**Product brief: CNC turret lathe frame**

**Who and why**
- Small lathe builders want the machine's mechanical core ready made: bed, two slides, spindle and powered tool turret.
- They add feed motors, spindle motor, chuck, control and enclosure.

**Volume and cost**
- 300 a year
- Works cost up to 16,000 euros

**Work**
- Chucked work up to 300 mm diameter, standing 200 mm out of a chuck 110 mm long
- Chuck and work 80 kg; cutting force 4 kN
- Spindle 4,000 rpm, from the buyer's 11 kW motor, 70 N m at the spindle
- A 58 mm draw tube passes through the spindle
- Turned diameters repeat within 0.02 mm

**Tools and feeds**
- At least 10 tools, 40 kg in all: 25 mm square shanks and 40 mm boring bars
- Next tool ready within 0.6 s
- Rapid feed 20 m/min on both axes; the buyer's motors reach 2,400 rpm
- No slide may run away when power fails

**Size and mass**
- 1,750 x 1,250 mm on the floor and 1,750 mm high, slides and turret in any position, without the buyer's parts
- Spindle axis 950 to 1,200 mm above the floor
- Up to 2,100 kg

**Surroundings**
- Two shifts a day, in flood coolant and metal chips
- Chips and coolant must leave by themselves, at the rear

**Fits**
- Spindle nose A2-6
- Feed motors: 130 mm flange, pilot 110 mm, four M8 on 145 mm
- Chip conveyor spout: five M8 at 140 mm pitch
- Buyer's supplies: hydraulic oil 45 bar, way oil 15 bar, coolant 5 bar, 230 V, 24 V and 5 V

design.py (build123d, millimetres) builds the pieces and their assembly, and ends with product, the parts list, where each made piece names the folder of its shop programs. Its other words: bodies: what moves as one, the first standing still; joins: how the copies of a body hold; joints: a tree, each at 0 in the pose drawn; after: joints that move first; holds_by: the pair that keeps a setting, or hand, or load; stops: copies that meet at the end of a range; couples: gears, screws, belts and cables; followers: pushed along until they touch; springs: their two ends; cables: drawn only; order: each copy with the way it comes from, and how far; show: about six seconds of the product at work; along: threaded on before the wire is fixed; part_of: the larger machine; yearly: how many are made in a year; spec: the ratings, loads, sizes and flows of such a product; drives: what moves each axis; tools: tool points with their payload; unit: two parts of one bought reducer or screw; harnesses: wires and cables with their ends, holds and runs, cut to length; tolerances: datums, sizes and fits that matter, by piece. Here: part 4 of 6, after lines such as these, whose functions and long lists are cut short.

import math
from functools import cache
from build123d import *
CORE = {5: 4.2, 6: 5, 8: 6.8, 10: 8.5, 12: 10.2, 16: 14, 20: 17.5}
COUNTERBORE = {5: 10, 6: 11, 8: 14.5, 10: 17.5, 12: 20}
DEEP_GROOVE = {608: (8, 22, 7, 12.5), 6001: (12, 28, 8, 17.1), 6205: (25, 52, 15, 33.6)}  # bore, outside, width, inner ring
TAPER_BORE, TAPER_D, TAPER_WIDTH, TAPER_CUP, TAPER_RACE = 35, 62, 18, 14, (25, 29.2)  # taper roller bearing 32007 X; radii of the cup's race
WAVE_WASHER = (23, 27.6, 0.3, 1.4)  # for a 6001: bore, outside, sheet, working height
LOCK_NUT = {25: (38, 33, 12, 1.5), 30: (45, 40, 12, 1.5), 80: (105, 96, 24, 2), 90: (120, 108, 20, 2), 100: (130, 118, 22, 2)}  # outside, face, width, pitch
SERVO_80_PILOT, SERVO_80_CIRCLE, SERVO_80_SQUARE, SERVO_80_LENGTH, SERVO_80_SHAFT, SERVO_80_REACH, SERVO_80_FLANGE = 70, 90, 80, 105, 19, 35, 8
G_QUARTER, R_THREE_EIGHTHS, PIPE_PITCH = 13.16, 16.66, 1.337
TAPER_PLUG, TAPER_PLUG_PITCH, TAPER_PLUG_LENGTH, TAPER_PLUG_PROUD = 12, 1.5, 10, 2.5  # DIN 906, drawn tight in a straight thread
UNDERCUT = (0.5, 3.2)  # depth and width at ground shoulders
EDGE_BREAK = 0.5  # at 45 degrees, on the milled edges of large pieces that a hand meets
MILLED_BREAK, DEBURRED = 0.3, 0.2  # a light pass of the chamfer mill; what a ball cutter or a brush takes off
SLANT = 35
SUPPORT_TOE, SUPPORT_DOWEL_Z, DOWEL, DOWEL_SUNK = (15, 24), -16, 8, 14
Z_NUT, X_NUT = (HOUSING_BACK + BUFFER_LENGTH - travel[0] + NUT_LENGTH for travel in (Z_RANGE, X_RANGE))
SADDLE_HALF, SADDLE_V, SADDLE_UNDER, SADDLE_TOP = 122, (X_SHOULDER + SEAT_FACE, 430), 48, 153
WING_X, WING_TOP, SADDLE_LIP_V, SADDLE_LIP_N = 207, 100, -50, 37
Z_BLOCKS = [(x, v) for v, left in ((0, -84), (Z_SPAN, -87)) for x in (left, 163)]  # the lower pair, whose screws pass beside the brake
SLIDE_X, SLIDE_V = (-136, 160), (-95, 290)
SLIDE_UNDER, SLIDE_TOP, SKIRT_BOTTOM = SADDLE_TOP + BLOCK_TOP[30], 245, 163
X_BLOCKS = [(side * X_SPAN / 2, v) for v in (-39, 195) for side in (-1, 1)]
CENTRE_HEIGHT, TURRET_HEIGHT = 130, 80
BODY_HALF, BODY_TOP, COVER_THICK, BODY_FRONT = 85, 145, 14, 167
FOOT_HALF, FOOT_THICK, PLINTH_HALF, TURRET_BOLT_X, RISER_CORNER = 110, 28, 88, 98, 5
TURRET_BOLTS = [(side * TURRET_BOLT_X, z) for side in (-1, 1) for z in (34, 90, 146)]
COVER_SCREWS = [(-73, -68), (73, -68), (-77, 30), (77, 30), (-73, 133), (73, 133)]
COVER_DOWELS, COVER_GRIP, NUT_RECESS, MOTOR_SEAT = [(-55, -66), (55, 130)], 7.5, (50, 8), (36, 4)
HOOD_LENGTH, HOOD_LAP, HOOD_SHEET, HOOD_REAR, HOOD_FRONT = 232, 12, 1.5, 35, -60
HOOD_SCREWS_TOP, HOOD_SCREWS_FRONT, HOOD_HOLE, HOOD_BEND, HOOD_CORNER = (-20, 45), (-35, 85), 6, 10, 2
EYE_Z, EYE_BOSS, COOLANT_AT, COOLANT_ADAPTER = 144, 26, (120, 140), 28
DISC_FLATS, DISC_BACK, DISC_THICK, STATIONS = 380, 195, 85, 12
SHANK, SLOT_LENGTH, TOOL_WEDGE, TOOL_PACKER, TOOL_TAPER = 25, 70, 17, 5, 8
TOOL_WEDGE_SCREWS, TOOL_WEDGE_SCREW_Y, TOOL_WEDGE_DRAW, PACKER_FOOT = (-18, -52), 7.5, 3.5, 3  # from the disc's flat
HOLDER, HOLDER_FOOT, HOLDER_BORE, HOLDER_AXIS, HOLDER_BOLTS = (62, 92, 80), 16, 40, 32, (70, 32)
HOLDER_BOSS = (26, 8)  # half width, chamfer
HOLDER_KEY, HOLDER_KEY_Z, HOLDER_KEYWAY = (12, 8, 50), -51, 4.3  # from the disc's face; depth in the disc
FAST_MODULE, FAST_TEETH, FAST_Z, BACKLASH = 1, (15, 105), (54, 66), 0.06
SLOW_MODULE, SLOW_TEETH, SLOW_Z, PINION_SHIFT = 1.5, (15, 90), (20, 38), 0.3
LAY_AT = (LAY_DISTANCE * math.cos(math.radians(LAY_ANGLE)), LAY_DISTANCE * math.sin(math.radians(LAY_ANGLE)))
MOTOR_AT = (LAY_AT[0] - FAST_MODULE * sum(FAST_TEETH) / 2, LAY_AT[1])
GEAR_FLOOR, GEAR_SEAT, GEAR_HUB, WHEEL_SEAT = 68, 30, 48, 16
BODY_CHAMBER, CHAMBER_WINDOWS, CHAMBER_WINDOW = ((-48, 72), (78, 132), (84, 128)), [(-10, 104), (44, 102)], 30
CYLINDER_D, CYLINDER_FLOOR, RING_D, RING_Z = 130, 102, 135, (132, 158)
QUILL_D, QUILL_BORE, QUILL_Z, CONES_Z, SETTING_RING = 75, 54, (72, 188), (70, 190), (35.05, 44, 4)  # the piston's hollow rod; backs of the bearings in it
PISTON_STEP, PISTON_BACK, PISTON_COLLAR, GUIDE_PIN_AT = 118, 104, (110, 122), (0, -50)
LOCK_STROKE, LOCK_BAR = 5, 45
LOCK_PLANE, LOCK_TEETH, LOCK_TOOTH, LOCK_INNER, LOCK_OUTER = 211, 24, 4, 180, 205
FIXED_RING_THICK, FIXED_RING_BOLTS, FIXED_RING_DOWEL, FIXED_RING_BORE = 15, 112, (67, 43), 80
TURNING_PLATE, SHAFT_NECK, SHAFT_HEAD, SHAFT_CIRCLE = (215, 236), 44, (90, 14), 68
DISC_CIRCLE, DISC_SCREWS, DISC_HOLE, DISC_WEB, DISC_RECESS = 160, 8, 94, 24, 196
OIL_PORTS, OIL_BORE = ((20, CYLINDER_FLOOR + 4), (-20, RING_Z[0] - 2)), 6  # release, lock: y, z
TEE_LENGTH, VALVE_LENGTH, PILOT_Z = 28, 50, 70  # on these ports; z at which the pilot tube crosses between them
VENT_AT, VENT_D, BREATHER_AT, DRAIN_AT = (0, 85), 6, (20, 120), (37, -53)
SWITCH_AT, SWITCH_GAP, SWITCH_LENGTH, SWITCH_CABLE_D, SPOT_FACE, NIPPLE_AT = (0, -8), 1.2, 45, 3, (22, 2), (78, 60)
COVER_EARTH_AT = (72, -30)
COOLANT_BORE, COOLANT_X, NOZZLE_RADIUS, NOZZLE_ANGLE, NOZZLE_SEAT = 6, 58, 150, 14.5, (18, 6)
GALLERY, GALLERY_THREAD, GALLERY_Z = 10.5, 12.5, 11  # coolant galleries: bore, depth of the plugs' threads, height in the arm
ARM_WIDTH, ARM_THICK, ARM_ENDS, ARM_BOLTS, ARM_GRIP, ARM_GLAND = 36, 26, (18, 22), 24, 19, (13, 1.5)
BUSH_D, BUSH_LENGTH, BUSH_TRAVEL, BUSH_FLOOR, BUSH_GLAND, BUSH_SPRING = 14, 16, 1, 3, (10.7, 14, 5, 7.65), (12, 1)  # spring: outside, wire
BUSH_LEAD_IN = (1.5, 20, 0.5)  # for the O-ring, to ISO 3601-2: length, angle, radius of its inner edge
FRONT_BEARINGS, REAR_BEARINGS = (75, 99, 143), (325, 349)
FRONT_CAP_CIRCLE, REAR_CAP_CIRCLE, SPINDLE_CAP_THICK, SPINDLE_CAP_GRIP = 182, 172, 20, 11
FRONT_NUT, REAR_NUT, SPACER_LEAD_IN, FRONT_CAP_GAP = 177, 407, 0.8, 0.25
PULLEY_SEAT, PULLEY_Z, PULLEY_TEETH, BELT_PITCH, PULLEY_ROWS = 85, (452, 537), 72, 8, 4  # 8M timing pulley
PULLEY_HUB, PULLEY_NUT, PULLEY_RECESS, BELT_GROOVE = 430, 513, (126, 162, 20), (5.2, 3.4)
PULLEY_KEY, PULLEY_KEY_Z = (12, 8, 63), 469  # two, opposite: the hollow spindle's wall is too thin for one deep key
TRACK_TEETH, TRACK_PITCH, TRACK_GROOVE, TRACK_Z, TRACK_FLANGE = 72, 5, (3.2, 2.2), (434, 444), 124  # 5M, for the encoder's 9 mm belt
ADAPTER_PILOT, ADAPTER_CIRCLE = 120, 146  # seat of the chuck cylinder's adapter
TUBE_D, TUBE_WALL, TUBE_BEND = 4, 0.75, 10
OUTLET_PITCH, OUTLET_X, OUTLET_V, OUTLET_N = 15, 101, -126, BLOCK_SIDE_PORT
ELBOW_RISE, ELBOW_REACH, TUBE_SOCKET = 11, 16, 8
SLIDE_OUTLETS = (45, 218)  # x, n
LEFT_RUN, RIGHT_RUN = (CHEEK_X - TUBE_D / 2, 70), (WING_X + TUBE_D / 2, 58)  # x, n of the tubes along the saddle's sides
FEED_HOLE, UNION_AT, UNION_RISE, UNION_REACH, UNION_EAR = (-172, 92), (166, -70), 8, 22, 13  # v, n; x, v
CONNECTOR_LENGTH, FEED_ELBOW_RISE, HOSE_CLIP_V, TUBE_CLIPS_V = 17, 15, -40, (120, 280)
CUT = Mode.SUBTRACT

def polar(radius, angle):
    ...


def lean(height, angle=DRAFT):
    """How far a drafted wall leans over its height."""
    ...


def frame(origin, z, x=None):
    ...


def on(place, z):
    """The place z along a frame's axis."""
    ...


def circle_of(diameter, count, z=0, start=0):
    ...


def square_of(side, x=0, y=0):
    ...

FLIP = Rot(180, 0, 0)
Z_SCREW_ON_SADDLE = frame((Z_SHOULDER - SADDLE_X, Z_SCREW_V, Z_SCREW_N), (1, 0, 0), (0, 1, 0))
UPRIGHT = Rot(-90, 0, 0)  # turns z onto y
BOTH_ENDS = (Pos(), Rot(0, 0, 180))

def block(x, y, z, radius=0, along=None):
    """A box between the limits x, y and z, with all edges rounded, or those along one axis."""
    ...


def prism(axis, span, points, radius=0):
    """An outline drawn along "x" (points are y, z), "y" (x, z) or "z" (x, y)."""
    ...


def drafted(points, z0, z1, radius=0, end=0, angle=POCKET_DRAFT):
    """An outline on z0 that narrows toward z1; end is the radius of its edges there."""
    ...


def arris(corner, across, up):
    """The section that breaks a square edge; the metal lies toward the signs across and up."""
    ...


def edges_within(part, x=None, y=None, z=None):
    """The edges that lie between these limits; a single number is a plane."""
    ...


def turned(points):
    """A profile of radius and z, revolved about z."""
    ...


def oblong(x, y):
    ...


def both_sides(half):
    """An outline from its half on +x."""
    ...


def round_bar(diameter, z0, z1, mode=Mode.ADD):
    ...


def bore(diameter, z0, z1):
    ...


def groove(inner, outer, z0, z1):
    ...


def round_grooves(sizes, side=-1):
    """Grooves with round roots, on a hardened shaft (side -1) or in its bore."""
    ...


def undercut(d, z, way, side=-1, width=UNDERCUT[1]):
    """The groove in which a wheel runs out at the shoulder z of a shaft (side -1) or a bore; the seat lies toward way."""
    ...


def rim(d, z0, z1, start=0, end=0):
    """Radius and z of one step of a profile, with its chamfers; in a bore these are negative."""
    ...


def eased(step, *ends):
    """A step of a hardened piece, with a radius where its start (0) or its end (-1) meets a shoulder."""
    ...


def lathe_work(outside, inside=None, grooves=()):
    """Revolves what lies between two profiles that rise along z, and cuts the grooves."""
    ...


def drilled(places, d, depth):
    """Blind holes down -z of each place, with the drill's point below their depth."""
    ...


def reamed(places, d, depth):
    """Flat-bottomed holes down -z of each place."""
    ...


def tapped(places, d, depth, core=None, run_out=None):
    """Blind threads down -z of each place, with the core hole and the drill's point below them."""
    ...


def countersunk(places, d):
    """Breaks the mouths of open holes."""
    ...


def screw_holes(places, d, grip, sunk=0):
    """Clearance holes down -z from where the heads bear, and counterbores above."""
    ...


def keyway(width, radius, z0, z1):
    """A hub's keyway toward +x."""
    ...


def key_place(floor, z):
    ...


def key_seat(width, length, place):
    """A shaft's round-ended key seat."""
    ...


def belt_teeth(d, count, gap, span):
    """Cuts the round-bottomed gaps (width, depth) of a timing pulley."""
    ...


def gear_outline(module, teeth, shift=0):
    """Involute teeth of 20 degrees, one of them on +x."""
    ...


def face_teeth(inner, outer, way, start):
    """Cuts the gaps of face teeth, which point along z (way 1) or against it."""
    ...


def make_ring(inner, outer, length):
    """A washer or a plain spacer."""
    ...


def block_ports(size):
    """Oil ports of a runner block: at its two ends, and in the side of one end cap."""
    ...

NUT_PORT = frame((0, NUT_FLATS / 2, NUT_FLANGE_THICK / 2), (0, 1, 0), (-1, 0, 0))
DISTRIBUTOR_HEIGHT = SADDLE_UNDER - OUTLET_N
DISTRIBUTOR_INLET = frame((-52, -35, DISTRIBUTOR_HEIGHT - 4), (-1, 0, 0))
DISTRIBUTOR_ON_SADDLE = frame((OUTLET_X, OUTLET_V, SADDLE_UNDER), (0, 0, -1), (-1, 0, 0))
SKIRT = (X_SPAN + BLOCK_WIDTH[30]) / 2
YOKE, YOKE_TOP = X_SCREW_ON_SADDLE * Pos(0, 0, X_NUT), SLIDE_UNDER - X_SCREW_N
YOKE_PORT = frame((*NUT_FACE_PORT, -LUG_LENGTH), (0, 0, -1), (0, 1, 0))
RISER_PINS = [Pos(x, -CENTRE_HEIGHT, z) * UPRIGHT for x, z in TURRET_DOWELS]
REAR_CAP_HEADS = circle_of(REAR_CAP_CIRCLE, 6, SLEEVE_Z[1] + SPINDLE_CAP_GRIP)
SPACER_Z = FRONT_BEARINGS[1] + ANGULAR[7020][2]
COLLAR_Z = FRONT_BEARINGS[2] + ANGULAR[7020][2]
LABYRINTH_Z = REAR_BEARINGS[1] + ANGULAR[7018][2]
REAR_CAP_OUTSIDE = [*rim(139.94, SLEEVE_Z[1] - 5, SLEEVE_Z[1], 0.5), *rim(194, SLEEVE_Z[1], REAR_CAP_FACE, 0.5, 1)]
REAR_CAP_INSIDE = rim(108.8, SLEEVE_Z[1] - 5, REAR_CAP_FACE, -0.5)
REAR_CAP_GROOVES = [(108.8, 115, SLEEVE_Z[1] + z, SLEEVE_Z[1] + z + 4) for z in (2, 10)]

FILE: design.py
def make_rear_cap():
    with BuildPart() as cap:
        lathe_work(REAR_CAP_OUTSIDE, REAR_CAP_INSIDE, REAR_CAP_GROOVES)
        screw_holes(REAR_CAP_HEADS, 8, SPINDLE_CAP_GRIP, SPINDLE_CAP_THICK)
    return cap.part


# Bore, outside and length; the two spacers are ground as a pair
INNER_SPACER, OUTER_SPACER = ((*diameters, FRONT_BEARINGS[2] - SPACER_Z) for diameters in ((100.05, 114), (134, 149.95)))
NUT_COLLAR = (100.05, 116, FRONT_NUT - COLLAR_Z)


def make_spacer(inner, outer, length):
    """A ring on a shaft, with a lead-in"""
    with BuildPart() as ring:
        lathe_work(rim(outer, 0, length), rim(inner, 0, length, -SPACER_LEAD_IN))
    return ring.part


def make_inner_spacer():
    return make_spacer(*INNER_SPACER)


def make_outer_spacer():
    return make_spacer(*OUTER_SPACER)


def make_nut_collar():
    return make_spacer(*NUT_COLLAR)


LABYRINTH_LENGTH = REAR_NUT - LABYRINTH_Z
LABYRINTH_OUTSIDE, LABYRINTH_INSIDE = rim(104, 0, 3) + rim(108, 3, LABYRINTH_LENGTH), rim(90.05, 0, LABYRINTH_LENGTH, -0.3)
LABYRINTH_GROOVES = [(103, 108, z0 - LABYRINTH_Z, z1 - LABYRINTH_Z) for *_, z0, z1 in REAR_CAP_GROOVES]


def make_labyrinth_ring():
    with BuildPart() as ring:
        lathe_work(LABYRINTH_OUTSIDE, LABYRINTH_INSIDE, LABYRINTH_GROOVES)
    return ring.part


PULLEY_D, PULLEY_BORE, PULLEY_ROW = BELT_PITCH * PULLEY_TEETH / math.pi - 1.37, PULLEY_SEAT + 0.02, (PULLEY_Z[1] - PULLEY_Z[0]) / PULLEY_ROWS
TRACK_D = TRACK_PITCH * TRACK_TEETH / math.pi - 1.14
PULLEY_OUTSIDE = rim(TRACK_FLANGE, PULLEY_HUB, PULLEY_Z[0]) + rim(PULLEY_D, *PULLEY_Z)
PULLEY_INSIDE = rim(PULLEY_BORE, PULLEY_HUB, PULLEY_NUT) + rim(ADAPTER_PILOT, PULLEY_NUT, PULLEY_Z[1], 0, -1)
PULLEY_HUB_GROOVES = [(TRACK_D, TRACK_FLANGE, TRACK_Z[0] - 2, TRACK_Z[1] + 2), (112, TRACK_FLANGE, PULLEY_Z[0] - 4, PULLEY_Z[0])]
TRACK_RELIEFS = [(108, TRACK_FLANGE, z, z + 2) for z in (TRACK_Z[0] - 2, TRACK_Z[1])]
PULLEY_AIR_GROOVES = [(PULLEY_D - 9, PULLEY_D + 1, PULLEY_Z[0] + PULLEY_ROW * k - 2, PULLEY_Z[0] + PULLEY_ROW * k + 2) for k in range(1, PULLEY_ROWS)]
PULLEY_BELTS = [(PULLEY_D, PULLEY_TEETH, BELT_GROOVE, PULLEY_Z), (TRACK_D, TRACK_TEETH, TRACK_GROOVE, TRACK_Z)]
PULLEY_KEYWAY = (PULLEY_KEY[0] + 0.02, PULLEY_SEAT / 2 + 3.3, PULLEY_HUB, PULLEY_NUT)  # DIN 6885, 12 JS9
PULLEY_THREADS = [(circle_of(ADAPTER_CIRCLE, 6, PULLEY_Z[1], start), d, depth) for start, d, depth in ((0, 10, 18), (30, 6, 12))]  # for the adapter, and for balancing screws


def make_pulley():
    """8M timing pulley with air grooves. Its flanged hub drives the encoder's timing belt, and its end carries the chuck cylinder's adapter."""
    inner, outer, depth = PULLEY_RECESS
    with BuildPart() as pulley:
        lathe_work(PULLEY_OUTSIDE, PULLEY_INSIDE, PULLEY_HUB_GROOVES + TRACK_RELIEFS + PULLEY_AIR_GROOVES)
        for teeth in PULLEY_BELTS:
            belt_teeth(*teeth)
        groove(inner, outer, PULLEY_Z[0], PULLEY_Z[0] + depth)
        for threads in PULLEY_THREADS:
            tapped(*threads)
        with Locations(*BOTH_ENDS):
            keyway(*PULLEY_KEYWAY)
    return pulley.part


# ======== Turret; x downhill, y square to the slope, z along the shaft from the motor's seat
# The shaft turns in two taper roller bearings inside the lock piston, which only slides. To index, the piston lifts the disc out of the face teeth;
# to lock, it draws the disc back into them with its whole force

COOLANT_PORT, BODY_PLUG = (frame((side * BODY_HALF, *COOLANT_AT), (side, 0, 0), (0, 0, -1)) for side in (-1, 1))
LOCK_PORTS = [frame((BODY_HALF - SPOT_FACE[1], y, z), (1, 0, 0)) for y, z in OIL_PORTS]
# The check valve keeps the disc locked if a hose bursts; release pressure opens it through the pilot tube
RELEASE_TEE, CHECK_VALVE = (frame(port.position, (1, 0, 0), (0, 0, -1)) for port in LOCK_PORTS)
EYE_SEAT = frame((0, BODY_TOP + EYE_BOSS, EYE_Z), (0, 1, 0), (1, 0, 0))
HOOD_SCREWS = [frame((x, BODY_TOP, HOOD_LAP / 2), (0, 1, 0)) for x in HOOD_SCREWS_TOP] + [frame((BODY_HALF, y, HOOD_LAP / 2), (1, 0, 0)) for y in HOOD_SCREWS_FRONT]
FIXED_RING_FACE, DISC_SEAT, SHAFT_END = BODY_FRONT + FIXED_RING_THICK, TURNING_PLATE[1], SLOW_Z[0] - LOCK_NUT[GEAR_SEAT][2] - 1
QUILL_SEALS_Z, PISTON_SEAL_Z, RING_SEAL_Z, DUST_SEAL_Z = (84, RING_Z[1] - 8), sum(PISTON_COLLAR) / 2, RING_Z[0] + 9, LOCK_PLANE - 7
CORD, GLAND_DEPTH, GLAND_WIDTH = 3, 2.5, 4  # O-rings and glands to BS 4518
TURRET_HEADS = [Pos(x, FOOT_THICK - TURRET_HEIGHT, z) * UPRIGHT for x, z in TURRET_BOLTS]
COVER_HEADS = [Pos(*p, COVER_THICK - COVER_GRIP) * FLIP for p in COVER_SCREWS]
FIXED_RING_HEADS = [Pos(*p, FIXED_RING_FACE) for p in square_of(FIXED_RING_BOLTS)]
SHAFT_HEADS, DISC_HEADS = circle_of(SHAFT_CIRCLE, 6, DISC_SEAT + SHAFT_HEAD[1]), circle_of(DISC_CIRCLE, DISC_SCREWS, DISC_SEAT + DISC_WEB, 180 / DISC_SCREWS)
GEAR_KEY, WHEEL_KEY = key_place(GEAR_SEAT / 2 - 4, 43), key_place(WHEEL_SEAT / 2 - 3, FAST_Z[0] + 3)
COVER_PINS = [Pos(*p, COVER_THICK) * FLIP for p in COVER_DOWELS]
FIXED_RING_PINS = [end * Pos(*FIXED_RING_DOWEL, BODY_FRONT) for end in BOTH_ENDS]
DISC_PINS = circle_of(DISC_CIRCLE, 2, DISC_SEAT, 90)
GUIDE_PIN = Pos(*GUIDE_PIN_AT, CYLINDER_FLOOR)
GUIDE_SEAT = ([GUIDE_PIN], 9.98, 16)
SWITCH, SWITCH_SEAT, BREATHER, GEAR_DRAIN = (Pos(*at) * FLIP for at in ((*SWITCH_AT, SHAFT_END - SWITCH_GAP), SWITCH_AT, BREATHER_AT, DRAIN_AT))
NIPPLE = frame((BODY_HALF - SPOT_FACE[1], *NIPPLE_AT), (1, 0, 0))
ARM_REACH = Vector(polar(NOZZLE_RADIUS, NOZZLE_ANGLE)) - (COOLANT_X, COOLANT_AT[0])
ARM = frame((COOLANT_X, COOLANT_AT[0], BODY_FRONT), (0, 0, 1), ARM_REACH)
ARM_SEATS = [Pos(0, side * ARM_BOLTS / 2) for side in (-1, 1)]


def gland(d, z, way):
    """An O-ring's groove in a bore (way 1) or on a shaft (way -1) of diameter d."""
    return (*sorted((d - way / 2, d + way * 2 * GLAND_DEPTH)), z - GLAND_WIDTH / 2, z + GLAND_WIDTH / 2)


def gallery(length, *plugs):
    """A coolant passage right through the piece, tapped at the ends that are plugged"""
    reamed(plugs[:1], GALLERY, length)
    reamed(plugs, TAPER_PLUG, GALLERY_THREAD)


RISER_HOLES, RISER_Z = [on(head, -FOOT_THICK) for head in TURRET_HEADS], (COVER_THICK, BODY_FRONT - 1)


def make_riser():
    """Ground to bring the turret to centre height"""
    with BuildPart() as riser:
        add(block((-FOOT_HALF, FOOT_HALF), (-CENTRE_HEIGHT, -TURRET_HEIGHT), RISER_Z, RISER_CORNER, Axis.Y))
        screw_holes(RISER_HOLES, 12, CENTRE_HEIGHT - TURRET_HEIGHT)
        reamed([pin * FLIP for pin in RISER_PINS], DOWEL, CENTRE_HEIGHT - TURRET_HEIGHT)
    return riser.part


# Centre, diameter and floor of the gears' rooms; of the bearings' seats, each with its relief; and of the piston's rear guide
GEAR_ROOM = [((0, 0), SLOW_MODULE * (SLOW_TEETH[1] + 2) + 4, GEAR_FLOOR), (LAY_AT, FAST_MODULE * (FAST_TEETH[1] + 2) + 5, GEAR_FLOOR), (MOTOR_AT, 38, 44), (MOTOR_AT, 28, GEAR_FLOOR)]
LAY_BORES = [(LAY_AT, DEEP_GROOVE[6001][1], GEAR_FLOOR + DEEP_GROOVE[6001][2]), (LAY_AT, 22, GEAR_FLOOR + 10)]
PINION_BORES = [(MOTOR_AT, DEEP_GROOVE[608][1], GEAR_FLOOR + DEEP_GROOVE[608][2]), (MOTOR_AT, 16, GEAR_FLOOR + 9)]
QUILL_GUIDE = ((0, 0), QUILL_D, CYLINDER_FLOOR + 1)
CYLINDER_BORES = [(CYLINDER_D, CYLINDER_FLOOR, RING_Z[0]), (RING_D, RING_Z[0], BODY_FRONT)]
BODY_THREADS = {  # places, size, depth, core, run-out
    "eye bolt": ([EYE_SEAT], 16, 30),
    "gear cover": ([on(head, -COVER_GRIP) for head in COVER_HEADS], 6, 14),
    "fixed ring": ([on(head, -FIXED_RING_THICK) for head in FIXED_RING_HEADS], 10, 22),
    "coolant arm": ([ARM * seat for seat in ARM_SEATS], 6, 13),
    "coolant port": ([COOLANT_PORT], R_THREE_EIGHTHS, 14, 15, 3),
    "oil ports": (LOCK_PORTS, G_QUARTER, 12, 11.8, 2.1),  # G1/4, release and lock
    "grease nipple": ([NIPPLE], 6, 8, 5, 10),
}
COOLANT_INLET, COOLANT_OUTLET = ([COOLANT_PORT], 12, 91), ([ARM], COOLANT_BORE, BODY_FRONT - COOLANT_AT[1])
OIL_HOLES = (LOCK_PORTS, OIL_BORE, 26)
BODY_VENT = ([Pos(*VENT_AT, BODY_FRONT)], VENT_D, 45)  # the room of the face teeth breathes through it into the gear room


def body_casting():
    """The turret's body without its hollows; it is parted on x = 0."""
    foot, top = FOOT_THICK - TURRET_HEIGHT, BODY_TOP - 3
    side = [(FOOT_HALF, -TURRET_HEIGHT), (FOOT_HALF, foot), (PLINTH_HALF, foot), (PLINTH_HALF, foot + 5), (BODY_HALF, foot + 10)]
    uphill = frame((-BODY_HALF, 0, 0), (1, 0, 0), (0, 1, 0))
    with BuildPart() as body:
        add(prism("z", (COVER_THICK, BODY_FRONT), [*side, (BODY_HALF, top, 10), (0, top + lean(BODY_HALF)), (-BODY_HALF, top, 3), *[(-x, y) for x, y in reversed(side)]]))
        add(EYE_SEAT * turned([(0, 0), (19, 0), (19, -EYE_BOSS - 2, 3), (22.5, -EYE_BOSS - 2), (0, -EYE_BOSS - 5)]))
        add([uphill * drafted(oblong(y, z), 0, depth, corner, corner - 2, 3) for y, z, depth, corner in (((80, 124), (38, 76), 7, 6), ((70, 134), (68, 116), 24, 9))], mode=CUT)
    return body.part


def body_chamber():
    """Cores out the mass over the cylinder, through two windows in the floor of the gear room"""
    with BuildPart() as chamber:
        add(block(*BODY_CHAMBER, 10))
        with Locations(*CHAMBER_WINDOWS):
            round_bar(CHAMBER_WINDOW, COVER_THICK, sum(BODY_CHAMBER[2]) / 2)
    return chamber.part


def make_turret_body():
    with BuildPart() as body:
        add(body_casting())
        add(body_chamber(), mode=CUT)
        for at, d, floor in (*GEAR_ROOM, *LAY_BORES, *PINION_BORES, QUILL_GUIDE):
            with Locations(at):
                bore(d, COVER_THICK, floor)
        groove(*gland(QUILL_D, QUILL_SEALS_Z[0], 1))
        for d, floor, mouth in CYLINDER_BORES:  # with lead-ins for the O-rings
            add(turned([(0, floor), (d / 2, floor), (d / 2, mouth - 2), (d / 2 + lean(2, 30), mouth), (0, mouth)]), mode=CUT)
        reamed([on(seat, SPOT_FACE[1]) for seat in (*LOCK_PORTS, NIPPLE)], *SPOT_FACE)
        for threads in BODY_THREADS.values():
            tapped(*threads)
        gallery(2 * BODY_HALF, BODY_PLUG)
        for holes in (COOLANT_INLET, COOLANT_OUTLET, OIL_HOLES, GUIDE_SEAT, BODY_VENT):
            drilled(*holes)
        drilled(COVER_PINS + FIXED_RING_PINS, DOWEL, DOWEL_SUNK + 2)
        reamed([pin * FLIP for pin in RISER_PINS], DOWEL, CENTRE_HEIGHT)
        screw_holes(TURRET_HEADS, 12, FOOT_THICK)
    return body.part


COVER_OUTLINE = [(-BODY_HALF, 1 - TURRET_HEIGHT, 3), (BODY_HALF, 1 - TURRET_HEIGHT, 3), (BODY_HALF, BODY_TOP, 12), (-BODY_HALF, BODY_TOP, 3)]

MOTOR_THREADS = [Pos(*MOTOR_AT) * p * FLIP for p in circle_of(SERVO_80_CIRCLE, 4, 0, 45)]
COVER_EARTH = Pos(*COVER_EARTH_AT) * FLIP
COVER_THREADS = {"motor and the earth screw": ([*MOTOR_THREADS, COVER_EARTH], 6, 1), "lock switch": ([SWITCH_SEAT], 8, 1), "breather": ([BREATHER], 10, 1), "drain plug": ([GEAR_DRAIN], TAPER_PLUG, TAPER_PLUG_PITCH)}  # places, size, pitch
COVER_SEAT = (DEEP_GROOVE[6001][1], DEEP_GROOVE[6001][2] + WAVE_WASHER[3])


def make_gear_cover():
    """Carries the servo 80 input, the layshaft's floating bearing, the lock switch, breather, drain plug, earth screw and hood; it is bedded on flange sealant."""
    with BuildPart() as cover:
        add(prism("z", (0, COVER_THICK), COVER_OUTLINE))
        bore(NUT_RECESS[0], COVER_THICK - NUT_RECESS[1], COVER_THICK)
        reamed([Pos(*LAY_AT, COVER_THICK)], *COVER_SEAT)
        with Locations(MOTOR_AT):
            bore(SERVO_80_PILOT, 0, MOTOR_SEAT[1])
            bore(MOTOR_SEAT[0], 0, COVER_THICK)
        for places, d, _ in COVER_THREADS.values():
            reamed(places, d, COVER_THICK)
        reamed([pin * FLIP for pin in COVER_PINS], DOWEL, COVER_THICK)
        screw_holes(COVER_HEADS, 6, COVER_GRIP, COVER_THICK)
        tapped(HOOD_SCREWS, 5, 10)
    return cover.part


ARM_SPAN = (-ARM_ENDS[0], round(ARM_REACH.length) + ARM_ENDS[1])
ARM_LENGTH = ARM_SPAN[1] - ARM_SPAN[0]
ARM_PLUGS = [frame((end, 0, GALLERY_Z), (end, 0, 0)) for end in ARM_SPAN]
BUSH = Pos(ARM_REACH.length, 0, DISC_BACK - BODY_FRONT - BUSH_LENGTH)
BUSH_OUTSIDE, SPRING_LENGTH = rim(BUSH_D - 0.1, 0, BUSH_LENGTH, 0, 0.5), BUSH.position.Z - BUSH_FLOOR
BUSH_SEAT, SPRING_ROOM = (BUSH_D, ARM_THICK - BUSH.position.Z + BUSH_TRAVEL), (BUSH_SPRING[0] + 0.5, ARM_THICK - BUSH_FLOOR)
BUSH_BORE = [(BUSH_D / 2 + lean(*BUSH_LEAD_IN[:2]), 0), (BUSH_D / 2, -BUSH_LEAD_IN[0], BUSH_LEAD_IN[2]), (BUSH_D / 2, -BUSH_SEAT[1])]


def make_coolant_arm():
    """Leads the coolant from the body to the disc's back, at the working station"""
    with BuildPart() as arm:
        add(block(ARM_SPAN, (-ARM_WIDTH / 2, ARM_WIDTH / 2), (0, ARM_THICK)))
        reamed([FLIP], *ARM_GLAND)
        with Locations((ARM_REACH.length, 0, ARM_THICK)):
            add(turned([(0, 0), *BUSH_BORE, (0, -BUSH_SEAT[1])]), mode=CUT)
            bore(SPRING_ROOM[0], -SPRING_ROOM[1], 0)
        gallery(ARM_LENGTH, *ARM_PLUGS)
        drilled([FLIP], COOLANT_BORE, GALLERY_Z)
        screw_holes([on(seat, ARM_GRIP) for seat in ARM_SEATS], 6, ARM_GRIP, ARM_THICK)
    return arm.part


def make_coolant_bush():
    """Its spring and the coolant press it on the disc"""
    with BuildPart() as bush:
        lathe_work(BUSH_OUTSIDE, rim(COOLANT_BORE, 0, BUSH_LENGTH), [BUSH_GLAND])
    return bush.part


def make_bush_spring():
    outside, wire = BUSH_SPRING
    return make_ring(outside - 2 * wire, outside, SPRING_LENGTH)


def make_hood():
    t = HOOD_SHEET
    with BuildPart() as hood:
        add(prism("z", (-HOOD_LENGTH, HOOD_LAP), [(-BODY_HALF, HOOD_REAR), (-BODY_HALF, BODY_TOP, t), (BODY_HALF, BODY_TOP, HOOD_BEND), (BODY_HALF, HOOD_FRONT),
                                                  (BODY_HALF + t, HOOD_FRONT), (BODY_HALF + t, BODY_TOP + t, HOOD_BEND + t), (-BODY_HALF - t, BODY_TOP + t, 2 * t), (-BODY_HALF - t, HOOD_REAR)]))
        fillet((edges_within(hood, y=HOOD_REAR) + edges_within(hood, y=HOOD_FRONT)).filter_by(Axis.X), HOOD_CORNER)
        skins = hood.faces().filter_by(lambda skin: skin.bounding_box().size.Z > HOOD_LENGTH + HOOD_LAP - 1)
        chamfer([edge for edge in hood.edges() if sum(edge in skin.edges() for skin in skins) == 1], DEBURRED)
        with Locations(*HOOD_SCREWS):
            bore(HOOD_HOLE, 0, t)
    return hood.part


SHAFT_THREAD, SHAFT_SHOULDER = (SHAFT_END, SLOW_Z[0] + 1), CONES_Z[0] - SETTING_RING[2]
SHAFT_SEATS = [(GEAR_SEAT, SHAFT_END, SHAFT_SHOULDER), (TAPER_BORE, SHAFT_SHOULDER, CONES_Z[1]), (SHAFT_NECK - 0.02, CONES_Z[1], DISC_SEAT)]
SHAFT_OUTSIDE = [*[corner for seat, edge in zip(SHAFT_SEATS, (1, 0.5, 0.5)) for corner in rim(*seat, edge)], *rim(SHAFT_HEAD[0], DISC_SEAT, DISC_SEAT + SHAFT_HEAD[1], 0.5, 1)]
SHAFT_GROOVES = [(GEAR_SEAT - 2.3, GEAR_SEAT, SHAFT_THREAD[1], SHAFT_THREAD[1] + UNDERCUT[1]), *[undercut(d, end, -1) for d, _, end in SHAFT_SEATS[1:]]]


def make_turret_shaft():
    """Its head draws the turning ring into the fixed one"""
    with BuildPart() as shaft:
        lathe_work(SHAFT_OUTSIDE, grooves=SHAFT_GROOVES)
        key_seat(8, 32, GEAR_KEY)
        screw_holes(SHAFT_HEADS, 8, SHAFT_HEAD[1])
    return shaft.part


def make_setting_ring():
    """Ground at assembly, so that the nut, drawn tight, leaves the taper bearings lightly preloaded"""
    return make_spacer(*SETTING_RING)


PISTON_FRONT, QUILL_FIT = RING_Z[0] - LOCK_STROKE, QUILL_D - 0.04
CUP_BACKS = (CONES_Z[0] + TAPER_WIDTH, CONES_Z[1] - TAPER_WIDTH)
PISTON_SEATS = [(QUILL_FIT, QUILL_Z[0], PISTON_BACK), (CYLINDER_D - 0.12, *PISTON_COLLAR), (QUILL_FIT, PISTON_FRONT, QUILL_Z[1])]
CUP_SEATS = [(TAPER_D, QUILL_Z[0], CUP_BACKS[0]), (TAPER_D, CUP_BACKS[1], QUILL_Z[1])]
PISTON_OUTSIDE = [*rim(*PISTON_SEATS[0], 1.5), *rim(PISTON_STEP, PISTON_BACK, PISTON_COLLAR[0]), *rim(*PISTON_SEATS[1], 0.5, 0.5), *rim(PISTON_STEP, PISTON_COLLAR[1], PISTON_FRONT), *rim(*PISTON_SEATS[2], 0, 1.5)]
PISTON_INSIDE = [*rim(*CUP_SEATS[0], -0.5), *rim(QUILL_BORE, *CUP_BACKS), *rim(*CUP_SEATS[1], 0, -0.5)]
PISTON_GROOVES = [gland(CYLINDER_D, PISTON_SEAL_Z, -1), undercut(QUILL_D, PISTON_BACK, -1), undercut(QUILL_D, PISTON_FRONT, 1)]
PISTON_GUIDE = ([Pos(*GUIDE_PIN_AT, PISTON_BACK) * FLIP], 10.2, 14)


def make_lock_piston():
    """Its hollow rod carries the shaft's bearings, and slides in the body and the cylinder ring, wetted by the oil"""
    with BuildPart() as piston:
        lathe_work(PISTON_OUTSIDE, PISTON_INSIDE, PISTON_GROOVES)
        drilled(*PISTON_GUIDE)
    return piston.part


RING_OUTSIDE, RING_INSIDE = rim(RING_D - 0.02, *RING_Z, 0.5, 0.5), rim(QUILL_D, *RING_Z, -0.5, -0.5)
RING_GROOVES = [gland(RING_D, RING_SEAL_Z, -1), gland(QUILL_D, QUILL_SEALS_Z[1], 1)]


def make_cylinder_ring():
    """Closes the lock chamber and guides the piston's nose"""
    with BuildPart() as ring:
        lathe_work(RING_OUTSIDE, RING_INSIDE, RING_GROOVES)
    return ring.part


FIXED_TIPS, TURNING_TIPS = LOCK_PLANE + LOCK_TOOTH / 2, LOCK_PLANE - LOCK_TOOTH / 2
FIXED_SPIGOT = (RING_D - 0.02, RING_Z[1], BODY_FRONT)
FIXED_OUTSIDE = rim(*FIXED_SPIGOT, 0.5) + rim(LOCK_OUTER - 0.5, BODY_FRONT, FIXED_TIPS, 1)
FIXED_INSIDE = rim(FIXED_RING_BORE, RING_Z[1], FIXED_RING_FACE) + eased(rim(LOCK_INNER, FIXED_RING_FACE, FIXED_TIPS), 0)
FIXED_GROOVES = [undercut(FIXED_SPIGOT[0], BODY_FRONT, -1, width=4.2), gland(LOCK_OUTER, DUST_SEAL_Z, -1)]
FIXED_TEETH, FIXED_VENT = (LOCK_INNER, LOCK_OUTER, 1, 0), ([Pos(*VENT_AT, FIXED_RING_FACE)], VENT_D, FIXED_RING_THICK)
TEETH_DRAIN = Rot(0, 0, SLANT - 90) * frame((LOCK_OUTER / 2 - 0.5, 0, FIXED_RING_FACE + 5), (1, 0, 0))


def make_fixed_ring():
    """The body's half of the face coupling; its rim carries the seal that runs in the disc, and a drain plug at the lowest point"""
    with BuildPart() as ring:
        lathe_work(FIXED_OUTSIDE, FIXED_INSIDE)
        round_grooves(FIXED_GROOVES)
        face_teeth(*FIXED_TEETH)
        screw_holes(FIXED_RING_HEADS, 10, FIXED_RING_THICK)
        reamed([pin * FLIP for pin in FIXED_RING_PINS], DOWEL, FIXED_RING_THICK)
        reamed(*FIXED_VENT)
        with Locations(TEETH_DRAIN):
            bore(6, -14, 1)
    return ring.part


TURNING_SEATS = [(LOCK_OUTER - 0.03, TURNING_TIPS, DISC_SEAT), (SHAFT_NECK, *TURNING_PLATE)]
TURNING_OUTSIDE = rim(*TURNING_SEATS[0], 0, 1)
TURNING_INSIDE = eased(rim(LOCK_INNER, TURNING_TIPS, TURNING_PLATE[0]), -1) + rim(*TURNING_SEATS[1], 0, -0.5)
TURNING_TEETH = (LOCK_INNER, LOCK_OUTER, -1, 180 / LOCK_TEETH)
TURNING_THREADS = {"disc": ([on(head, -DISC_WEB) for head in DISC_HEADS], 10, 13), "shaft": ([on(head, -SHAFT_HEAD[1]) for head in SHAFT_HEADS], 8, 13)}


def make_turning_ring():
    """The disc's half of the face coupling"""
    with BuildPart() as ring:
        lathe_work(TURNING_OUTSIDE, TURNING_INSIDE)
        face_teeth(*TURNING_TEETH)
        for threads in TURNING_THREADS.values():
            tapped(*threads)
        drilled(DISC_PINS, DOWEL, DOWEL_SUNK + 2)
    return ring.part


# Teeth: module, number, shift, from, to. The main gear slides along the layshaft's teeth as the disc lifts
MAIN_TEETH, LAY_TEETH = (SLOW_MODULE, SLOW_TEETH[1], -PINION_SHIFT, *SLOW_Z), (SLOW_MODULE, SLOW_TEETH[0], PINION_SHIFT, SLOW_Z[0] - 1, SLOW_Z[1] + LOCK_STROKE + 2)
WHEEL_TEETH, PINION_TEETH = (FAST_MODULE, FAST_TEETH[1], -PINION_SHIFT, *FAST_Z), (FAST_MODULE, FAST_TEETH[0], PINION_SHIFT, FAST_Z[0] - 1, FAST_Z[1] + 1)


def tip_diameter(module, number, shift, *span):
    return module * (number + 2 + 2 * shift)


def cut_teeth(module, number, shift, start, end):
    with BuildPart() as gaps:
        with BuildSketch(Plane.XY.offset(start)):
            Circle(tip_diameter(module, number, shift) / 2 + 1)
            add(gear_outline(module, number, shift), mode=CUT)
        extrude(amount=end - start)
    add(gaps.part, mode=CUT)


MAIN_OUTSIDE = [*rim(tip_diameter(*MAIN_TEETH), *SLOW_Z), (GEAR_HUB / 2, SLOW_Z[1], 2), *rim(GEAR_HUB, SLOW_Z[1], SHAFT_SHOULDER, 0, 0.5)[1:]]
MAIN_BORE, MAIN_KEYWAY = (GEAR_SEAT + 0.02, SLOW_Z[0], SHAFT_SHOULDER), (8, GEAR_SEAT / 2 + 3.3, SLOW_Z[0], SHAFT_SHOULDER)
WHEEL_OUTSIDE = [*rim(30, LAY_TEETH[4], FAST_Z[0], 0.5)[:2], (15, FAST_Z[0], 1), *rim(tip_diameter(*WHEEL_TEETH), *FAST_Z)]
WHEEL_BORE, WHEEL_KEYWAY = (WHEEL_SEAT, LAY_TEETH[4], FAST_Z[1]), (5, WHEEL_SEAT / 2 + 2.3, LAY_TEETH[4], FAST_Z[1])


def keyed_gear(outside, teeth, hole, key):
    with BuildPart() as gear:
        lathe_work(outside, rim(*hole, -0.5, -0.5))
        cut_teeth(*teeth)
        keyway(*key)
    return gear.part


def make_main_gear():
    return keyed_gear(MAIN_OUTSIDE, MAIN_TEETH, MAIN_BORE, MAIN_KEYWAY)


def make_lay_wheel():
    return keyed_gear(WHEEL_OUTSIDE, WHEEL_TEETH, WHEEL_BORE, WHEEL_KEYWAY)


LAY_SEATS = [(DEEP_GROOVE[6001][0], COVER_THICK - 8, COVER_THICK), (WHEEL_SEAT + 0.03, LAY_TEETH[4], GEAR_FLOOR), (DEEP_GROOVE[6001][0], GEAR_FLOOR, GEAR_FLOOR + 8)]
LAY_OUTSIDE = [*rim(*LAY_SEATS[0], 0.5), *eased(rim(WHEEL_SEAT, COVER_THICK, LAY_TEETH[3]), -1), *rim(tip_diameter(*LAY_TEETH), *LAY_TEETH[3:]), *rim(*LAY_SEATS[1], 0, 0.5), *rim(*LAY_SEATS[2], 0, 0.5)]
LAY_GROOVES = [(d - 2 * UNDERCUT[0], d, z, z + 2) for (d, *_), z in zip(LAY_SEATS, (COVER_THICK - 2, LAY_TEETH[4], GEAR_FLOOR))]


def make_layshaft():
    """The slow stage's pinion is cut on it"""
    with BuildPart() as shaft:
        lathe_work(LAY_OUTSIDE)
        round_grooves(LAY_GROOVES)
        cut_teeth(*LAY_TEETH)
        key_seat(5, 16, WHEEL_KEY)
    return shaft.part


PINION_HUB, PINION_NECK, PINION_BORE = 32, 12.5, (SERVO_80_SHAFT + 0.02, 6, SERVO_80_REACH + 0.5)
PINION_JOURNAL = (DEEP_GROOVE[608][0] - 0.01, PINION_TEETH[4], GEAR_FLOOR + DEEP_GROOVE[608][2])
PINION_OUTSIDE = [*rim(PINION_HUB, PINION_BORE[1], SERVO_80_REACH + 4, 0.5, 4.5), *eased(rim(PINION_NECK, SERVO_80_REACH + 4, PINION_TEETH[3]), 0, -1), *rim(tip_diameter(*PINION_TEETH), *PINION_TEETH[3:]), *eased(rim(*PINION_JOURNAL, 0, 0.5), 0)]
PINION_KEYWAY = (6, SERVO_80_SHAFT / 2 + 2.8, PINION_BORE[1], SERVO_80_REACH - 3)
PINION_RELIEF = (PINION_BORE[0], 26, SERVO_80_REACH - 5.5, SERVO_80_REACH - 2)
PINION_UNDERCUT = (PINION_BORE[0], 21, SERVO_80_REACH - 3, PINION_BORE[2])
PINION_SCREW = frame((-SERVO_80_SHAFT / 2 - 6, 0, 20), (-1, 0, 0))


def make_motor_pinion():
    """Keyed on the motor's shaft; its tip runs in a bearing of the body, next to the mesh. The hob runs out in the neck behind its teeth, the keyway in a relief near the end of the bore"""
    with BuildPart() as pinion:
        lathe_work(PINION_OUTSIDE)
        cut_teeth(*PINION_TEETH)
        bore(*PINION_BORE)
        round_grooves([PINION_RELIEF, PINION_UNDERCUT], 1)
        keyway(*PINION_KEYWAY)
        with Locations(PINION_SCREW):
            bore(5, -7, 1)
    return pinion.part


DISC_FACE = DISC_BACK + DISC_THICK
TOOL_LEAN = math.tan(math.radians(TOOL_TAPER))
TOOL_WEDGE_HEIGHT, TOOL_WEDGE_SUNK, TOOL_WEDGE_HOLE = SHANK - PACKER_FOOT - TOOL_WEDGE_DRAW, 6, 7
TOOL_WEDGE_HEADS = [Pos(x, TOOL_WEDGE_SCREW_Y, -TOOL_WEDGE_SUNK) for x in TOOL_WEDGE_SCREWS]
TOOL_WEDGE_SEATS = [head * Pos(0, TOOL_WEDGE_DRAW * TOOL_LEAN / 2) for head in TOOL_WEDGE_HEADS]  # centred on the screws at half the draw
TOOL_WEDGE_JACK = Pos(-SLOT_LENGTH / 2, TOOL_WEDGE_SCREW_Y)
HOLDER_SCREWS = [(side * HOLDER_BOLTS[0] / 2, -DISC_THICK / 2 - 12 + row * HOLDER_BOLTS[1] / 2) for side in (-1, 1) for row in (-1, 1)]
HOLDER_HEADS = [frame((HOLDER_FOOT, y, z), (1, 0, 0)) for y, z in HOLDER_SCREWS]
BAR_SCREWS = [frame((HOLDER[0], 0, z), (1, 0, 0)) for z in (-20, 20 - HOLDER[2])]
HOLDER_KEY_SEAT = frame((HOLDER_KEY[1] / 2, 0, HOLDER_KEY_Z), (-1, 0, 0), (0, 0, 1))


def station(k):
    """On the edge between a flat and the disc's face, x outward; station 0 faces the spindle."""
    return Rot(0, 0, 360 * k / STATIONS) * Pos(DISC_FLATS / 2, 0, DISC_FACE)


DISC_INSIDE = [*rim(LOCK_OUTER, DISC_BACK, DISC_SEAT, -1.5), *rim(DISC_HOLE, DISC_SEAT, DISC_SEAT + DISC_WEB, 0, -EDGE_BREAK), *rim(DISC_RECESS, DISC_SEAT + DISC_WEB, DISC_FACE, 4, -1)]
DISC_KEYWAY = [(x, y) for y, x in both_sides(rim(HOLDER_KEY[0], -HOLDER_KEYWAY, 1, 0, -1 - EDGE_BREAK))]  # holds a holder on centre height and along Z
SLOT_WALL = [(-SLOT_LENGTH - 8, 0, 6.5), (-EDGE_BREAK, 0, 0), (4, 4 + EDGE_BREAK, 0), (20, 4 + EDGE_BREAK, 0)]  # x, flare, radius; the mouth is broken
TOOL_SLOT = [(x, wall + side * flare, r) for wall, side in ((-SHANK, -1), (TOOL_WEDGE + TOOL_PACKER, 1)) for x, flare, r in SLOT_WALL[::-side]]  # for 25 mm shanks
NOZZLES = [Rot(0, 0, 360 * k / STATIONS) * Pos(*polar(NOZZLE_RADIUS, NOZZLE_ANGLE), DISC_FACE - NOZZLE_SEAT[1]) * Rot(0, 0, -25) for k in range(STATIONS)]
NOZZLE_MOUTHS = [on(place, NOZZLE_SEAT[1]) for place in NOZZLES]
HOLDER_THREADS = [([station(k) * on(head, -HOLDER_FOOT) for head in HOLDER_HEADS], 10, 18) for k in range(STATIONS)]  # they also take the eyes that lift the disc
DISC_THREADS = [
    ([station(k) * Pos(x, TOOL_WEDGE_SCREW_Y, -SHANK) for k in range(STATIONS) for x in TOOL_WEDGE_SCREWS], 6, 16),
    (NOZZLES, 8, 10, CORE[8], DISC_THICK),
    *HOLDER_THREADS,
]


def make_tool_disc():
    with BuildPart() as disc:
        with BuildSketch(Plane.XY.offset(DISC_BACK)):
            RegularPolygon(DISC_FLATS / 2, STATIONS, major_radius=False, rotation=180 / STATIONS)
        extrude(amount=DISC_THICK)
        add(turned([(0, DISC_BACK), *DISC_INSIDE, (0, DISC_FACE)]), mode=CUT)
        screw_holes(DISC_HEADS, 10, DISC_WEB)
        reamed([pin * FLIP for pin in DISC_PINS], DOWEL, DISC_THICK)
        with Locations(*[station(k) for k in range(STATIONS)]):
            add(prism("z", (-SHANK, 0), TOOL_SLOT), mode=CUT)
            add(prism("z", (-DISC_THICK, 0), DISC_KEYWAY), mode=CUT)
        chamfer([edge for end in (0, -1) for edge in disc.faces().sort_by(Axis.Z)[end].outer_wire().edges()], EDGE_BREAK)
        with Locations(*[station(k) for k in range(STATIONS)]):
            add(prism("y", (-SHANK, TOOL_WEDGE + TOOL_PACKER), arris((0, -SHANK), -1, -1)), mode=CUT)
        reamed([place * FLIP for place in NOZZLES], *NOZZLE_SEAT)
        for threads in DISC_THREADS:
            tapped(*threads)
        countersunk(NOZZLE_MOUTHS, NOZZLE_SEAT[0])
        countersunk([place for places, *_ in HOLDER_THREADS for place in places], 10)
    return disc.part


def make_tool_wedge():
    """Drawn into the slot, it presses the shank against the slot's wall; one of its screws, in the middle thread, lifts it out again"""
    with BuildPart() as wedge:
        add(prism("x", (-SLOT_LENGTH, 0), [(0, 0), (0, -TOOL_WEDGE_HEIGHT), (TOOL_WEDGE - TOOL_WEDGE_HEIGHT * TOOL_LEAN, -TOOL_WEDGE_HEIGHT), (TOOL_WEDGE, 0)]))
        with Locations(*TOOL_WEDGE_SEATS):
            bore(TOOL_WEDGE_HOLE, -TOOL_WEDGE_HEIGHT, 0)
            bore(COUNTERBORE[6], 0, TOOL_WEDGE_SUNK)
        with Locations(TOOL_WEDGE_JACK):
            bore(6, -TOOL_WEDGE_HEIGHT, 0)
    return wedge.part


PACKER_TOE, PACKER_BACK, PACKER_ROOT = 1, TOOL_WEDGE + TOOL_PACKER, (TOOL_WEDGE - (SHANK - PACKER_FOOT) * TOOL_LEAN, PACKER_FOOT - SHANK)


def make_tool_packer():
    """The wedge's counter slope, with a foot that the wedge's screws pass"""
    with BuildPart() as packer:
        add(prism("x", (-SLOT_LENGTH, 0), [(TOOL_WEDGE, 0), PACKER_ROOT, (PACKER_TOE, PACKER_ROOT[1]), (PACKER_TOE, -SHANK), (PACKER_BACK, -SHANK), (PACKER_BACK, 0)]))
        screw_holes(TOOL_WEDGE_HEADS, 6, SHANK)
    return packer.part


def make_turning_tool():
    """A 25 mm shank with an 80 degree insert, its edge on the centre line"""
    with BuildPart() as tool:
        add(prism("y", (-SHANK, 0), [(-SLOT_LENGTH, -SHANK), (22, -SHANK), (33, -8), (35, 7, 0.8), (14, 5), (6, 0), (-SLOT_LENGTH, 0)]))
    return tool.part


def make_boring_holder():
    """Keyed and bolted to a flat of the disc, it takes a 40 mm bar"""
    (height, width, length), (half, corner) = HOLDER, HOLDER_BOSS
    with BuildPart() as holder:
        side = [(0, width / 2), (HOLDER_FOOT, width / 2), (HOLDER_FOOT, half), (height - corner, half), (height, half - corner)]
        add(prism("z", (-length, 0), side + [(p[0], -p[1], *p[2:]) for p in reversed(side)]))
        with Locations((HOLDER_AXIS, 0)):
            bore(HOLDER_BORE, -length, 0)
        screw_holes(HOLDER_HEADS, 10, HOLDER_FOOT)
        key_seat(*HOLDER_KEY[::2], HOLDER_KEY_SEAT)
        with Locations(*BAR_SCREWS):
            bore(10, -14, 0)
    return holder.part


# ======== Way oil; paths on the saddle


def socket(port, rise=ELBOW_RISE):
    """The bottom of the tube's seat in the elbow at a port."""
    return tuple((port * Pos(ELBOW_REACH - TUBE_SOCKET, 0, rise)).position)


def outlet(k, v=OUTLET_V - TUBE_SOCKET):
    return OUTLET_X + OUTLET_PITCH * (k - 2), v, OUTLET_N


Z_PORTS = [Pos(*Z_BLOCKS[b]) * block_ports(35)[port] for b, port in ((0, 0), (2, 0), (1, 2), (3, 1))] + [Z_SCREW_ON_SADDLE * Pos(0, 0, Z_NUT) * NUT_PORT]
LEFT_END, LOWER_END, SIDE_END, RIGHT_END, NUT_END = (socket(p) for p in Z_PORTS)
Z_TUBES = [
    [outlet(0), outlet(0, -72), (outlet(0)[0] - 16, -56, OUTLET_N), (LEFT_END[0], -56, OUTLET_N), (LEFT_END[0], -30, LEFT_END[2]), LEFT_END],  # upper left block
    [outlet(1), outlet(1, -66), (outlet(1)[0] - 18, -48, OUTLET_N), (LEFT_RUN[0], -48, OUTLET_N), (LEFT_RUN[0], -34, LEFT_RUN[1]), (LEFT_RUN[0], 310, LEFT_RUN[1]), (LOWER_END[0], 345, LOWER_END[2]), LOWER_END],  # lower left block
    [outlet(2), outlet(2, SIDE_END[1]), SIDE_END],  # upper right block
    [outlet(3), outlet(3, -56), (RIGHT_RUN[0], -56, OUTLET_N), (RIGHT_RUN[0], -48, RIGHT_RUN[1]), (RIGHT_RUN[0], 300, RIGHT_RUN[1]), (RIGHT_END[0], 345, RIGHT_END[2]), RIGHT_END],  # lower right block
    [outlet(4), outlet(4, -64), (WING_X + 8, -64, OUTLET_N), (WING_X + 8, -48, 58), (WING_X + 8, 55, 58), (WING_X + 8, 90, NUT_END[2]), (NUT_END[0], 90, NUT_END[2]), NUT_END],  # nut
]
# On X the tubes turn under the slide, and the nut is fed through its lug
X_PORTS = [Pos(*at, SADDLE_TOP) * Rot(0, 0, 90) * block_ports(30)[port] * Rot(0, 0, turn) for at, port, turn in zip(X_BLOCKS, (1, 0, 0, 0), (0, 0, 0, 180))] + [YOKE * YOKE_PORT]
X_ENDS = [socket(p) for p in X_PORTS]
X_OUTLET_V, UNDER_SLIDE, BEHIND_SLIDE = SLIDE_V[0] - DISTRIBUTOR_HEIGHT, SLIDE_UNDER - TUBE_D / 2 - 0.2, SLIDE_OUTLETS[1] - 12


def from_slide(k, n):
    return [(SLIDE_OUTLETS[0] + OUTLET_PITCH * (k - 2), X_OUTLET_V, level) for level in (SLIDE_OUTLETS[1] + TUBE_SOCKET, n)]


X_TUBES = [
    [*from_slide(0, UNDER_SLIDE), (-52, -40, UNDER_SLIDE), (-52, *X_ENDS[0][1:]), X_ENDS[0]],  # upper left block
    [*from_slide(4, BEHIND_SLIDE), (SKIRT, X_OUTLET_V - 13, BEHIND_SLIDE), (SKIRT, *X_ENDS[1][1:]), X_ENDS[1]],  # upper right block
    [*from_slide(1, UNDER_SLIDE), (-47, -20, UNDER_SLIDE), (-47, *X_ENDS[2][1:]), X_ENDS[2]],  # lower left block
    [*from_slide(3, UNDER_SLIDE), (48, SLIDE_V[0], UNDER_SLIDE), (50, *X_ENDS[3][1:]), X_ENDS[3]],  # lower right block
    [*from_slide(2, UNDER_SLIDE), (X_ENDS[4][0], -90, UNDER_SLIDE), (*X_ENDS[4][:2], UNDER_SLIDE), X_ENDS[4]],  # nut
]
FEED_START = (UNION_AT[0], UNION_AT[1] - UNION_REACH + TUBE_SOCKET, WING_TOP + UNION_RISE)
# The feed of both axes passes the wall of the coupling window and hangs out below it, ready for the buyer's pump
FEED_TUBE = [FEED_START, (FEED_START[0], -128, FEED_START[2]), (146, *FEED_HOLE), (-20, *FEED_HOLE), (-20, -214, 75), (116, -172, -14)]
FEED_END = frame(FEED_TUBE[-1], Vector(FEED_TUBE[-1]) - Vector(FEED_TUBE[-2])) * Pos(0, 0, -TUBE_SOCKET)
# From the junction a link runs round the wing's edge to the Z distributor
Z_INLET = frame((DISTRIBUTOR_ON_SADDLE * DISTRIBUTOR_INLET).position, (1, 0, 0), (0, 0, 1))
LINK_START, LINK_END = (FEED_START[0] + 2 * UNION_EAR, *FEED_START[1:]), socket(Z_INLET, FEED_ELBOW_RISE)
LINK_TUBE = [LINK_START, (LINK_START[0], -115, LINK_START[2]), (*LINK_END[:2], LINK_START[2]), LINK_END]
# On the turret, from the check valve to the tee on the release port
PILOT_ENDS = [socket(place) for place in (CHECK_VALVE, RELEASE_TEE)]
PILOT_TUBE = [PILOT_ENDS[0], *[(x, y, PILOT_Z) for x, y, _ in PILOT_ENDS], PILOT_ENDS[1]]


def make_tube(points, d=TUBE_D, wall=TUBE_WALL, bend=TUBE_BEND):
    with BuildPart() as tube:
        with BuildLine() as path:
            FilletPolyline(*points, radius=bend)
        with BuildSketch(Plane(origin=points[0], z_dir=Vector(points[1]) - Vector(points[0]))):
            Circle(d / 2)
            Circle(d / 2 - wall, mode=CUT)
        sweep(path=path.wire())
    return tube.part


# ======== Assembly


def meshed(turn, teeth, way, mate_teeth):
    """The turn of a gear that lies toward the angle way from one with the given turn."""
    return way + 180 - (0.5 - (way - turn) * teeth / 360) * 360 / mate_teeth
